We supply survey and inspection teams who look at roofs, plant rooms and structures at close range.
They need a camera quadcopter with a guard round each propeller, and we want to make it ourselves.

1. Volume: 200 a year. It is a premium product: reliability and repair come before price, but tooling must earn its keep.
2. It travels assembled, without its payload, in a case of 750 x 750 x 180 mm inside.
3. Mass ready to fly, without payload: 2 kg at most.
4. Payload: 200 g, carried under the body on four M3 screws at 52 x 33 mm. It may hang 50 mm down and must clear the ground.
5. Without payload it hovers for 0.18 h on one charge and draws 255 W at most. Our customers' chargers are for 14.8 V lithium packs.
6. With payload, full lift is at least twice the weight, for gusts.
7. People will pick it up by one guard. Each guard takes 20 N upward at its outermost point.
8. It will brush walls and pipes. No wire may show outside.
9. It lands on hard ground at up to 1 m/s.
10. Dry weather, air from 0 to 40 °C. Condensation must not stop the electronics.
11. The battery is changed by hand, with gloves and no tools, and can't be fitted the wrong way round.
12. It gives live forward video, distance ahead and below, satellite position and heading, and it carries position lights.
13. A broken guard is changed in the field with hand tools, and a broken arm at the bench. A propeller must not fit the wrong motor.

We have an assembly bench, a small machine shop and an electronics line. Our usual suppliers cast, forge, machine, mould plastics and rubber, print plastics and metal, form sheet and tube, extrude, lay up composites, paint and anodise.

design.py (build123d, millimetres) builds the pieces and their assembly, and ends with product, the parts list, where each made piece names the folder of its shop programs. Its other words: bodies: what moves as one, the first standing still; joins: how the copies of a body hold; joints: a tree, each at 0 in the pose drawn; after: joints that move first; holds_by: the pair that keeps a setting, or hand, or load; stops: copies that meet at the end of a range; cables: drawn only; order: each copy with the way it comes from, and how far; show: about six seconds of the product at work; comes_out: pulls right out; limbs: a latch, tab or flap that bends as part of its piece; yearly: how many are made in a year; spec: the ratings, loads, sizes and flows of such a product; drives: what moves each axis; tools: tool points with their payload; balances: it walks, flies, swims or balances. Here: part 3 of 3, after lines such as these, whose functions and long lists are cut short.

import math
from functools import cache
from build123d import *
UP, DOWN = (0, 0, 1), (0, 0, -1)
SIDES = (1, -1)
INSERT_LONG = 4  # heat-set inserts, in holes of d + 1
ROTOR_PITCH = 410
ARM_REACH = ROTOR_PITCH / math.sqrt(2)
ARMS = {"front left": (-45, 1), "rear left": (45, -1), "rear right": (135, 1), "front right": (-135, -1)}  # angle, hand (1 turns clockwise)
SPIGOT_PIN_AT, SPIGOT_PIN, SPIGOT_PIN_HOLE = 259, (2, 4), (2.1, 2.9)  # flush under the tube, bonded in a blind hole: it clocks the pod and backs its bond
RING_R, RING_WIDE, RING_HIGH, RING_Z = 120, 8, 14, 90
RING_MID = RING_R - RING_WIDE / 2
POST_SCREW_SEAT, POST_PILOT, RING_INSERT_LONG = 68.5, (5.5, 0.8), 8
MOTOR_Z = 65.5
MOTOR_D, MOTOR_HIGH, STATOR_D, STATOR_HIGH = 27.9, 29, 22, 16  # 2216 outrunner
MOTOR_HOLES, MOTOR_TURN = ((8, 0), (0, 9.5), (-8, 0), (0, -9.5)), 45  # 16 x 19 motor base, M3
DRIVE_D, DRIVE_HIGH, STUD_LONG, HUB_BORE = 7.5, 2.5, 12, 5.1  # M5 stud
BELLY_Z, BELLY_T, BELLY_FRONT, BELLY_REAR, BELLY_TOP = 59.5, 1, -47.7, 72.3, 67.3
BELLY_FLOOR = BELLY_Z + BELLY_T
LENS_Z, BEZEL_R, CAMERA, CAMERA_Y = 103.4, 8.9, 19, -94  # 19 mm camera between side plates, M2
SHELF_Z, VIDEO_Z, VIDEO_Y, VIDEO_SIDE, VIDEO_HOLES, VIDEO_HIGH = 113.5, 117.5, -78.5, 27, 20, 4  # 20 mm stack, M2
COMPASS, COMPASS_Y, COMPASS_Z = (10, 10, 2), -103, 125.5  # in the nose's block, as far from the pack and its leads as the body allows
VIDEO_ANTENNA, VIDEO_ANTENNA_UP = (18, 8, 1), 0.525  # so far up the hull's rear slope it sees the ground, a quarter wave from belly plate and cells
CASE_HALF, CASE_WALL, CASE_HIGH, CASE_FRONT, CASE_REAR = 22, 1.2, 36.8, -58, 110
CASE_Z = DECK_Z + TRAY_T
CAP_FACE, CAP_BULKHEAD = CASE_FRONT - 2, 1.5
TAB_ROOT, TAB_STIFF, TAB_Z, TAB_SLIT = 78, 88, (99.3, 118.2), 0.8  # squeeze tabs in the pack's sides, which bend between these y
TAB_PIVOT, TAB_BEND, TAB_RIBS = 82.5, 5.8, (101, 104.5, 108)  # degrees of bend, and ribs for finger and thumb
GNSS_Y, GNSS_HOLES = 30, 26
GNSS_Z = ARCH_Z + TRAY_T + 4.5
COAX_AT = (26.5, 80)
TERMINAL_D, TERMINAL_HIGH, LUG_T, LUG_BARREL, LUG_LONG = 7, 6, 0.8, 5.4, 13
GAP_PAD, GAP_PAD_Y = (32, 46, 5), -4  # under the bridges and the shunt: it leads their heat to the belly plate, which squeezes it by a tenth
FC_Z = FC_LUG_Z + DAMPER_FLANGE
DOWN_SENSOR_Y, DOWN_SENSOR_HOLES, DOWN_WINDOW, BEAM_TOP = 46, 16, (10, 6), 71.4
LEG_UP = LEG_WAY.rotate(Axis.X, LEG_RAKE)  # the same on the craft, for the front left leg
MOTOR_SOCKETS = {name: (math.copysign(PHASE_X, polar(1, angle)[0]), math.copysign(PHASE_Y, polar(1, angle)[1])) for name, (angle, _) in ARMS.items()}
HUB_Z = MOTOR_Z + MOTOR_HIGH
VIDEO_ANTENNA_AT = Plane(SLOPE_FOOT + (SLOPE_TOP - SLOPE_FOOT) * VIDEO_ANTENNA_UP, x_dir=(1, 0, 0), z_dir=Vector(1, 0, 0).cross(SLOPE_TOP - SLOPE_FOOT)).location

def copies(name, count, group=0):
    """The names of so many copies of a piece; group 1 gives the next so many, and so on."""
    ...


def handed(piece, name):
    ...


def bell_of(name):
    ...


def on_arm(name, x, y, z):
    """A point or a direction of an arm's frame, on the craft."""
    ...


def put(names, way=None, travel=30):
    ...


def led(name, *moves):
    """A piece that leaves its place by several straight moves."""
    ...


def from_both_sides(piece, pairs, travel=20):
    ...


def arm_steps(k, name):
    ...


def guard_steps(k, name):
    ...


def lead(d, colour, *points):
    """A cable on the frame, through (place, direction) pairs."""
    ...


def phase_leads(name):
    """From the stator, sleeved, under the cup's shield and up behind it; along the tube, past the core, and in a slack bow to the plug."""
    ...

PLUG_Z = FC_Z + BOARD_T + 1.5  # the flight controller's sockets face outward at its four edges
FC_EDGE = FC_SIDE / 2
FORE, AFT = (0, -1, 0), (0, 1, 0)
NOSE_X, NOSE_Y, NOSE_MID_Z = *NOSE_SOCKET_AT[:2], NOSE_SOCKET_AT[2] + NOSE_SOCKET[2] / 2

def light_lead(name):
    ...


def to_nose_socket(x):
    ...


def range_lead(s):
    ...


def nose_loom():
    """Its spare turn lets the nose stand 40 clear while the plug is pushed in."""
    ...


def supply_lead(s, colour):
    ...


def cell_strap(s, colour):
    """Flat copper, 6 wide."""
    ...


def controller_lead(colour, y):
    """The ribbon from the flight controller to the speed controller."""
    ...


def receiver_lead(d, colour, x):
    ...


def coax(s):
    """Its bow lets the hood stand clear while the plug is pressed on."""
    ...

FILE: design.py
def video_coax():
    """From its plug on the transmitter along the pack, in a slack wave, and down through the deck."""
    x, y, z = -COAX_AT[0], COAX_AT[1] + 0.8, VIDEO_Z + VIDEO_HIGH / 2
    return lead(1.1, "black", ((-VIDEO_SIDE / 2, VIDEO_Y + 7, z), (-1, 0, 0)), ((-25, CAP_FACE, z), AFT), ((-25.2, -40, z), AFT), ((x, -12, 99), AFT), ((x, 14, 128), AFT), ((x, 44, 99), AFT),
                ((x, 68, 118), AFT), ((x, y, 103), DOWN), ((x, y, 90), DOWN), ((VIDEO_ANTENNA_AT * Pos(-VIDEO_ANTENNA[0] / 2, 0, VIDEO_ANTENNA[2])).position, (1, 0, 0)))


def made(folder, material, finish, **more):
    return {"folder": folder, "material": material, "finish": finish} | more


def unit(name, material, finish, grams, threads=()):
    return {"bought": name, "material": material, "finish": finish, "grams": grams} | ({"threads": list(threads)} if threads else {})


def thread(d, pitch, start, end, male=False):
    return {"male": male, "d": d, "pitch": pitch, "from": list(start), "to": list(end)}


GREY, DARK, BLACK, ORANGE = "#8f979d", "#30353a", "#15171a", "#e2761f"
MOTOR = "brushless outrunner motor 2216, 900 KV, 16.8 V 18 A, shaft M5, CW or CCW drive"
PACK = "lithium polymer pack 4S 14.8 V 4000 mAh 25C with 100 A fuse, thermistor and protection board that cuts out at 90 A"
TUBE = "phenolic laminate"
# Every screw that runs in metal is set with thread locker.
SCREWS = {"Arm bolt": "ISO7380 M3x20", "Brace screw": "TAPPING 2.2x6.5", "Ring screw": "ISO7380 M3x30", "Motor screw": "ISO10642 M3x6",
          "Pod screw": "ISO7380 M2.5x4", "Stub screw": "ISO7380 M3x20", "Belly screw": "ISO7380 M2.5x6", "Board screw": "ISO7380 M2.5x6", "Damper screw": "ISO7380 M3x8",
          "Socket screw": "ISO7380 M2.5x8", "Tray screw": "ISO10642 M3x8", "Cover screw": "ISO7380 M2.5x6", "Nose screw": "ISO7380 M2.5x8", "Guard screw": "ISO4762 M2x6",
          "Sensor screw": "ISO4762 M2x5", "Satellite screw": "TAPPING 2.2x6.5", "Terminal screw": "ISO7380 M3x5"}
STAINLESS_SCREWS = {"Camera screw": "ISO4762 M2x4", "Video screw": "ISO4762 M2x8"}  # near the compass
INSERTS = {"Belly insert": (2.5, 4, "Hull"), "Board insert": (2.5, 4, "Hull"), "Damper insert": (3, 4, "Hull"), "Socket insert": (2.5, 2, "Hull"), "Payload insert": (3, 4, "Hull"),
           "Tray insert": (3, 2, "Hull"), "Cover insert": (2.5, 6, "Battery tray"), "Nose insert": (2.5, 2, "Sensor carrier"), "Guard insert": (2, 4, "Tail hood"),
           "Video insert": (2, 4, "Sensor carrier")}  # thread, count, the piece that they are set in
BELL_STUD = [thread(5, 0.8, (0, 0, MOTOR_HIGH + DRIVE_HIGH), (0, 0, MOTOR_HIGH + STUD_LONG), male=True)]
TABS = {"latch left": 1, "latch right": -1}
PACK_BODY = ["Battery case-1", "Battery cap-1", "Cells-1", "Cell pad-1", "Battery plug-1"]
LEG_WAYS = [(x * LEG_UP.X, y * LEG_UP.Y, LEG_UP.Z) for x, y in ((1, 1), (-1, -1), (-1, 1), (1, -1))]
TEES = [*copies("Skid tee A", 2), *copies("Skid tee B", 2)]

product = {
    "name": "Guarded camera quadcopter",
    "yearly": 200,
    "pieces": {
        "Hull": made("hull", "PA12", "#646b71 paint"),
        "Belly plate": made("belly_plate", "aluminium 5052-H32", "#7d8a92 anodised"),
        "Battery tray": made("battery_tray", "PA12", f"{DARK} plastic"),
        "Top shell": made("top_shell", "PA12", f"{GREY} paint"),
        "Louvre left": made("louvre_left", "PA12", f"{DARK} plastic"),
        "Louvre right": made("louvre_right", "PA12", f"{DARK} plastic"),
        "Tail hood": made("tail_hood", "PA12", f"{GREY} paint"),
        "Antenna guard left": made("antenna_guard_left", "PA12", f"{GREY} paint"),
        "Antenna guard right": made("antenna_guard_right", "PA12", f"{GREY} paint"),
        "Nose": made("nose", "PA12", f"{GREY} paint"),
        "Sensor carrier": made("sensor_carrier", "PA12", f"{BLACK} plastic"),
        "Heat spreader": made("heat_spreader", "aluminium 6063-T6", "black anodised"),
        "Battery case": made("battery_case", "PA12", "#555a61 plastic"),
        "Battery cap": made("battery_cap", "PA12", "#555a61 plastic"),
        "Cell pad": made("cell_pad", "foam", f"{DARK} foam"),
        "Speed controller": made("speed_controller", "FR4", "green"),
        "Flight controller": made("flight_controller", "FR4", "green"),
        "Arm tube": made("arm_tube", TUBE, "#282d33 plastic"),
        "Arm core": made("arm_core", "PA12", f"{DARK} plastic"),
        "Collar CW": made("collar_cw", "PA12", f"{ORANGE} plastic"),
        "Collar CCW": made("collar_ccw", "PA12", f"{ORANGE} plastic"),
        "Guard yoke CW": made("guard_yoke_cw", "PA12", "#41474d plastic"),
        "Guard yoke CCW": made("guard_yoke_ccw", "PA12", "#41474d plastic"),
        "Guard ring": made("guard_ring", "PA6-GF30", "#3a4045 plastic"),
        "Rim bumper": made("rim_bumper", "rubber EPDM", f"{ORANGE} rubber"),
        "Motor pod": made("motor_pod", "PA6-GF30", f"{ORANGE} plastic"),
        "Motor cup": made("motor_cup", "aluminium 6061-T6", "black anodised"),
        "Pod stub": made("pod_stub", "PA12", f"{DARK} plastic"),
        "Stub tip": made("stub_tip", "PA12", f"{ORANGE} plastic"),
        "Propeller CW": made("propeller_cw", "PA6-GF30", "#1e2226 plastic"),
        "Propeller CCW": made("propeller_ccw", "PA6-GF30", "#1e2226 plastic"),
        "Leg hoop": made("leg_hoop", "aluminium 6061-T6", "black anodised"),
        "Leg pad": made("leg_pad", "rubber EPDM", f"{BLACK} rubber"),
        "Skid tee A": made("skid_tee_a", "PA12", "#41474d plastic"),
        "Skid tee B": made("skid_tee_b", "PA12", "#41474d plastic"),
        "Skid tube": made("skid_tube", TUBE, "#282d33 plastic"),
        "Skid ring": made("skid_ring", "rubber EPDM", "#41474d rubber"),
        "Motor base": unit(MOTOR, "aluminium 7075", "black anodised", 6, [thread(3, 0.5, (x, y, 0), (x, y, 3.5)) for x, y in MOTOR_HOLES]),
        "Motor stator": unit(MOTOR, "copper on silicon steel", "copper", 30),
        "Motor bearing": unit(MOTOR, "bearing steel", "steel", 1),
        "Motor bell": unit(MOTOR, "aluminium and steel", "black anodised", 27, BELL_STUD),
        "Motor bell CCW": unit(MOTOR, "aluminium and steel", "black anodised", 27, BELL_STUD),
        "Propeller nut": unit("self-locking propeller dome nut M5 with nylon insert", "aluminium 7075", "black anodised", 1.8, [thread(5, 0.8, (0, 0, 0), (0, 0, 6.3))]),
        "Cells": unit(PACK, "lithium polymer cells", "#2a3f66 plastic", 397),
        "Battery plug": unit("blade plug, 4 slots with lead-in, 80 A", "PA6 and brass", "black plastic", 3),
        "Battery socket": unit("blade socket, 4 blades with anti-spark tips, 80 A, with 12 AWG leads", "PA6 and brass", "black plastic", 6),
        "Supply lug": unit("insulated ring lug M3 for 12 AWG", "tinned copper", "#d8b93a plastic", 0.9),
        "Supply terminal": unit("board screw terminal M3, 7 x 6, 80 A", "tinned brass", "tin", 1.7, [thread(3, 0.5, (0, 0, 0.8), (0, 0, TERMINAL_HIGH))]),
        "Thermal pad": unit("thermal pad {} x {} x {}, very soft insulating silicone gap filler, 5 W/mK, self-adhesive".format(*GAP_PAD), "silicone", "#8c93b5 rubber", 22),
        "Motor socket": unit("keyed 3-pole board socket, MR30 face, 30 A", "PA6 and brass", "#d8b93a plastic", 1),
        "Motor plug": unit("keyed 3-pole plug with side outlet, MR30 face, 30 A", "PA6 and brass", "#d8b93a plastic", 1),
        "Nose socket": unit("junction board with 8-pole JST GH socket, self-adhesive", "FR4 and PA9T", "white plastic", 0.6),
        "Nose plug": unit("8-pole JST GH plug", "PBT", "white plastic", 0.2),
        "Damper": unit("silicone damper M3 for a 4 mm hole", "silicone", "#3d6fc4 rubber", 0.15),
        "Camera": unit("camera module 19 x 19, M12 lens, 5 V 1 W", "glass and aluminium", "black plastic", 9, [thread(2, 0.4, (s * CAMERA / 2, 0, 0), (s * (CAMERA / 2 - 3), 0, 0)) for s in SIDES]),
        "Range sensor": unit("time-of-flight range sensor, 6 mm barrel, 5 V 0.1 W", "PC", "#4d5058 plastic", 0.6),
        "Down sensor": unit("time-of-flight height sensor module 21 x 11, 5 V 0.1 W", "PC", "black plastic", 1.5, [thread(2, 0.4, (s * DOWN_SENSOR_HOLES / 2, 0, 0), (s * DOWN_SENSOR_HOLES / 2, 0, 5)) for s in SIDES]),
        "Video transmitter": unit("video transmitter board 5.8 GHz 200 mW, 20 x 20 mount, 9 V 1.4 W", "FR4", "black plastic", 7),
        "Video antenna": unit("omnidirectional board antenna 5.8 GHz 18 x 8 with plugged coaxial lead, self-adhesive", "FR4", "#d9d2c0 plastic", 1.5),
        "Satellite receiver": unit("GNSS receiver module with patch antenna, 5 V 0.2 W", "FR4 and ceramic", "#b9a27e plastic", 8),
        "Compass": unit("compass module 10 x 10, I2C, 5 V 0.01 W, self-adhesive", "FR4", "#2a3f66 plastic", 0.5),
        "Radio receiver": unit("radio control receiver module 2.4 GHz, two antennas, 5 V 0.4 W", "FR4", "black plastic", 1.5),
        "Radio antenna": unit("button antenna 2.4 GHz 18 x 5, self-adhesive", "ABS", f"{DARK} plastic", 1.5),
        "Position light": unit("LED light bar 14 x 6, 5 V 0.2 W", "PC", "#70777c plastic", 0.3),
        **{name: {"bought": size, "finish": "blackened steel"} for name, size in SCREWS.items()},
        **{name: {"bought": size, "material": "stainless steel 316", "finish": "stainless steel"} for name, size in STAINLESS_SCREWS.items()},
        **{name: {"bought": f"INSERT M{d}x{INSERT_LONG}"} for name, (d, _, _) in INSERTS.items()},
        "Spigot pin": {"bought": f"ISO2338 {SPIGOT_PIN[0]}x{SPIGOT_PIN[1]}"},
        "Arm insert": {"bought": f"INSERT M3x{INSERT_LONG}"},
        "Ring insert": {"bought": f"INSERT M3x{RING_INSERT_LONG}"},
    },
    "bodies": {"frame": ["Hull-1"], "battery": PACK_BODY,
               **{f"rotor {name}": [bell_of(name), handed("Propeller", name), f"Propeller nut-{k + 1}"] for k, name in enumerate(ARMS)}},

    "joins": [
        # The knurled inserts are melted in, not pressed cold
        *[[insert, f"{home}-1", "press"] for name, (_, count, home) in INSERTS.items() for insert in copies(name, count)],
        *[[insert, f"{home}-{k + 1}", "press"] for name, home in (("Arm insert", "Arm core"), ("Ring insert", "Guard ring")) for k in range(4) for insert in copies(name, 2, k)],
        *[join for k, name in enumerate(ARMS) for join in (
            [f"Arm tube-{k + 1}", handed("Collar", name), "glue"], [f"Arm tube-{k + 1}", f"Motor pod-{k + 1}", "glue"], [f"Arm tube-{k + 1}", handed("Guard yoke", name), "glue"],
            [f"Arm tube-{k + 1}", f"Arm core-{k + 1}", "glue"], [f"Position light-{k + 1}", handed("Collar", name), "glue"],
            [f"Rim bumper-{k + 1}", f"Guard ring-{k + 1}", "glue"], [f"Stub tip-{k + 1}", f"Pod stub-{k + 1}", "glue"], [f"Spigot pin-{k + 1}", f"Motor pod-{k + 1}", "glue"])],
        *[[tee, f"Leg hoop-{k % 2 + 1}", "glue"] for k, tee in enumerate(TEES)],
        *[[tee, f"Skid tube-{n}", "glue"] for tee, n in zip(TEES, (1, 2, 2, 1))],
        *[[ring, f"Skid tube-{k // 2 + 1}", "press"] for k, ring in enumerate(copies("Skid ring", 4))],
        *[[f"Louvre {side}-1", "Top shell-1", "glue"] for side in ("left", "right")],
        *[[antenna, "Tail hood-1", "glue"] for antenna in copies("Radio antenna", 2)],
        *[[sensor, "Sensor carrier-1", "glue"] for sensor in copies("Range sensor", 2)],
        *[[part, "Speed controller-1", "solder"] for part in copies("Supply terminal", 2) + copies("Motor socket", 4)],
        # Plugs hold by their sprung contacts
        *[[plug, socket, "press"] for plug, socket in zip([*copies("Motor plug", 4), "Nose plug-1"], [*copies("Motor socket", 4), "Nose socket-1"])],
        ["Battery cap-1", "Battery case-1", "glue"], ["Battery plug-1", "Battery cap-1", "glue"],
        # Antennas, small modules, pads and cells hold by adhesive tape
        *[[part, "Hull-1", "glue"] for part in ("Video antenna-1", "Radio receiver-1", *copies("Leg pad", 4))],
        ["Thermal pad-1", "Belly plate-1", "glue"],
        *[[part, "Sensor carrier-1", "glue"] for part in ("Compass-1", "Nose socket-1")],
        *[[part, "Battery case-1", "glue"] for part in ("Cells-1", "Cell pad-1")],
    ],
    "joints": [
        *[{"name": f"rotor {name}", "type": "hinge", "on": "frame", "moves": f"rotor {name}", "at": on_arm(name, ARM_REACH, 0, HUB_Z), "axis": [0, 0, 1]} for name in ARMS],
        {"name": "battery", "type": "slide", "on": "frame", "moves": "battery", "at": [0, 0, CASE_Z], "axis": [0, 1, 0], "range": [0, 170], "comes_out": True,
         "after": dict.fromkeys(TABS, TAB_BEND), "holds_by": ["Battery case-1", "Battery tray-1"]},
    ],
    "limbs": [{"name": name, "of": "Battery case-1", "at": [s * (CASE_HALF - CASE_WALL / 2), TAB_PIVOT, sum(TAB_Z) / 2], "axis": [0, 0, s], "range": [0, TAB_BEND],
               "box": [[s * CASE_HALF - 3.5, TAB_PIVOT, TAB_Z[0] - TAB_SLIT / 2], [s * CASE_HALF + 3.5, CASE_REAR + 1, TAB_Z[1] + TAB_SLIT / 2]]} for name, s in TABS.items()],
    "stops": [{"joint": "battery", "at": 0, "between": ["Battery cap-1", "Battery tray-1"]}],
    # 900 rpm a volt is 0.0106 N m an ampere, less 0.5 A idle: 0.12 N m at 12 A, 0.185 at 18 A, to which the flight controller limits the throttle, for 10 s at a time.
    # A rotor lifts 4.2 N at 6,500 rpm and 0.072 N m in hover, and 10.7 N at 10,300 rpm and 18 A.
    "drives": [{"joint": f"rotor {name}", "by": [f"Motor stator-{k + 1}", bell_of(name)], "rated": 0.12, "peak": 0.185, "speed": 61800, "brake": False} for k, name in enumerate(ARMS)],
    "tools": [{"on": "Hull-1", "at": [0, 0, BELLY_Z], "payload_kg": 0.2}],  # screwed to the payload inserts through the belly plate
    "balances": True,
    # Rails:
    #   VBAT 14.8 V, 72 A peak, 17 A in hover: pack with 100 A fuse and 90 A cut-out, 80 A blade socket, two 12 AWG leads with ring lugs, shunt and surge diode
    #     on the speed controller; a 1.5 A fuse there guards the thin lead to the flight controller
    #   10 V 0.04 A: regulator on the speed controller, for the gate drivers
    #   9 V 0.3 A: regulator on the flight controller, for the video transmitter
    #   5 V 1 A: regulator on the flight controller, for camera, receiver, satellite receiver, compass, three range sensors, four lights and the buzzer
    #   3.3 V 0.15 A: a linear regulator on each board, for its processors and sensors; the flight controller's is also fed by its USB-C socket
    # Motors: one bridge of the speed controller each (12 A, 18 A peak), by three 20 AWG leads through the arm and a keyed plug; commutation by the idle phase,
    #   braking by the bridge; a bridge that loses its motor's induced voltage (a jam, a short) turns off
    # Flight controller: right socket to the speed controller (VBAT, current, and four throttle lines that also report its temperature); left socket to the satellite receiver;
    #   front socket by the loom and the nose plug to video transmitter, camera, compass and two range sensors; rear sockets to radio receiver and height sensor;
    #   a socket at each corner for its light
    # Stop: the bridges stay off until the radio arms them, which the buzzer sounds; its cut command, or loss of the throttle lines, turns them off;
    #   pulling the pack isolates everything
    # A white or grey lead is a bundle of 28 AWG cores with its own return, or a coaxial cable; the small plugs on the boards aren't drawn
    "cables": [
        *[cable for name in ARMS for cable in phase_leads(name)],
        *[light_lead(name) for name in ARMS],
        cell_strap(1, "red"), cell_strap(-1, "black"), supply_lead(1, "red"), supply_lead(-1, "black"),
        *[coax(s) for s in SIDES], video_coax(),
        *[controller_lead(*core) for core in (("red", -1), ("black", 1), ("white", 0))],
        lead(2, "grey", ((FC_EDGE, 0, PLUG_Z), (1, 0, 0)), ((26.5, 0, 97), UP), ((26.5, 12, 131), UP), ((19, GNSS_Y - 11, GNSS_Z + 0.6), (-1, 0.2, 0)), ((10, GNSS_Y - 10, GNSS_Z + 0.6), (-1, 0, 0))),
        *[receiver_lead(*core) for core in ((1, "red", 1.2), (1, "black", -1.2), (1.3, "white", 0))],
        lead(1.6, "grey", ((-3, DOWN_SENSOR_Y, BELLY_FLOOR + 5), UP), ((-3, 42, 78), (0, -0.8, 1)), ((-1, 26, FC_Z - 1.5), FORE), ((0, FC_EDGE, FC_Z - 1.5), FORE)),
        nose_loom(), *[range_lead(s) for s in SIDES],
        lead(1.6, "white", ((NOSE_X, VIDEO_Y, VIDEO_Z), DOWN), to_nose_socket(0.5)),
        lead(1.4, "white", ((5, CAMERA_Y + 7, LENS_Z - 3), AFT), ((5, NOSE_Y - 1.5, LENS_Z - 7.5), DOWN), to_nose_socket(-2.2)),
        lead(1.2, "grey", ((2.5, COMPASS_Y + COMPASS[1] / 2, COMPASS_Z + 1), AFT), ((2.5, -94.6, 122.5), DOWN), ((2.5, -94.6, 120), DOWN), ((2.5, -90.8, 116.2), AFT), ((2.5, -85.5, 116.2), AFT),
             ((2.5, -81.5, 112), DOWN), to_nose_socket(-4.7)),
        lead(1.6, "black", ((0, CAMERA_Y + 7, LENS_Z), AFT), ((0, VIDEO_Y - 1, LENS_Z + 7.5), UP), ((0, VIDEO_Y - 1, VIDEO_Z), UP)),
    ],
    "order": [
        put("Hull-1"),
        put(copies("Board insert", 4) + copies("Belly insert", 4) + copies("Payload insert", 4), DOWN, 20),
        put(copies("Damper insert", 4) + copies("Socket insert", 2) + copies("Tray insert", 2), UP, 30),
        put(copies("Leg pad", 4), DOWN, 20), led("Video antenna-1", (0, -22, 0), (0, 0, 30)),
        *[step for k, name in enumerate(ARMS) for step in arm_steps(k, name)],
        {"group": "power", "steps": [put("Speed controller-1"), put(copies("Supply terminal", 2) + copies("Motor socket", 4), UP, 10)]},
        put("@power", DOWN, 30), put(copies("Board screw", 4), DOWN, 15),
        *[led(plug, (0, 0, 11), (math.copysign(1, -x), 0, 0), (0, 0, 20)) for plug, (x, _) in zip(copies("Motor plug", 4), MOTOR_SOCKETS.values())],
        {"group": "controller", "steps": [put("Flight controller-1"), put(copies("Damper", 4), UP, 10)]},
        put("@controller", UP, 30), put(copies("Damper screw", 4), UP, 20), put("Radio receiver-1", UP, 40),
        put(copies("Leg hoop", 2), DOWN, 20),
        {"group": "belly", "steps": [put("Belly plate-1"), put("Down sensor-1", UP, 15), put(copies("Sensor screw", 2), DOWN, 10), put("Thermal pad-1", UP, 10)]},
        put("@belly", DOWN, 20), put(copies("Belly screw", 4), DOWN, 20),
        *[put(tee, [-v for v in way], 20) for tee, way in zip(TEES, LEG_WAYS)],
        put(copies("Skid tube", 2), FORE, 320), put(["Skid ring-1", "Skid ring-3"], FORE, 20), put(["Skid ring-2", "Skid ring-4"], AFT, 20),
        {"group": "tray", "steps": [put("Battery tray-1"), *from_both_sides("Cover insert", 3), put("Satellite receiver-1", UP, 15), put(copies("Satellite screw", 2), UP, 15)]},
        put("@tray", UP, 20), put(copies("Tray screw", 2), UP, 20), put("Battery socket-1", UP, 30), put(copies("Socket screw", 2), UP, 20),
        *[led(lug, (0, 0, 2), (0, 8.5, 0), (0, 0, 30)) for lug in copies("Supply lug", 2)], put(copies("Terminal screw", 2), UP, 30),
        {"group": "hood", "steps": [put("Tail hood-1"), put(copies("Guard insert", 2), (1, 0, 0), 10), put(copies("Guard insert", 2, 1), (-1, 0, 0), 10), *from_both_sides("Radio antenna", 1),
                                    put("Antenna guard left-1", (1, 0, 0), 20), put("Antenna guard right-1", (-1, 0, 0), 20),
                                    put(copies("Guard screw", 2), (1, 0, 0), 20), put(copies("Guard screw", 2, 1), (-1, 0, 0), 20)]},
        put("@hood", UP, 60),
        {"group": "roof", "steps": [put("Top shell-1"), put(["Louvre left-1", "Louvre right-1"], UP, 20)]},
        put("@roof", UP, 60), *from_both_sides("Cover screw", 3),
        {"group": "optics", "steps": [put("Sensor carrier-1"), *from_both_sides("Nose insert", 1), put(copies("Video insert", 4), UP, 10), put("Camera-1", AFT, 50),
                                      *from_both_sides("Camera screw", 1), put(copies("Range sensor", 2), FORE, 20),
                                      put("Video transmitter-1", UP, 15), put("Heat spreader-1", UP, 15), put(copies("Video screw", 4), UP, 20),
                                      put("Compass-1", UP, 10), put("Nose socket-1", AFT, 30)]},
        {"group": "nose", "steps": [put("Nose-1"), put("@optics", AFT, 70), put("Nose plug-1", AFT, 30)]},
        put("@nose", FORE, 40), *from_both_sides("Nose screw", 1, 30),
        *[step for k, name in enumerate(ARMS) for step in guard_steps(k, name)],
        {"group": "pack", "steps": [put("Battery case-1"), put("Cell pad-1", FORE, 160), put("Cells-1", FORE, 150),
                                    {"group": "cap", "steps": [put("Battery cap-1"), put("Battery plug-1", FORE, 15)]}, put("@cap", FORE, 20)]},
        put("@pack", AFT, 180),
    ],
    "show": [
        {"move": dict.fromkeys(TABS, TAB_BEND), "seconds": 0.3}, {"move": {"battery": 90}, "seconds": 0.7}, {"move": {"battery": 0}, "seconds": 0.7},
        {"move": dict.fromkeys(TABS, 0), "seconds": 0.3},
        {"move": {f"rotor {name}": -hand * 360 for name, (_, hand) in ARMS.items()}, "seconds": 1.2},
        {"move": {f"rotor {name}": -hand * 2880 for name, (_, hand) in ARMS.items()}, "seconds": 3, "steady": True},
    ],
    "spec": {"size": [ROTOR_PITCH + 2 * RING_R, ROTOR_PITCH + 2 * RING_R, 150], "grams": 1550,
             "volts": 14.8, "watts": 255, "run_hours": 0.18,
             "loads": [{"on": f"Motor cup-{k + 1}", "newtons": 10, "way": [0, 0, 1], "at": on_arm(name, ARM_REACH, 0, MOTOR_Z)} for k, name in enumerate(ARMS)]
             # Lifted by a guard's far rim, with its payload
             + [{"on": "Guard ring-1", "newtons": 20, "way": [0, 0, 1], "at": on_arm("front left", ARM_REACH + RING_MID, 0, RING_Z)}]},
}
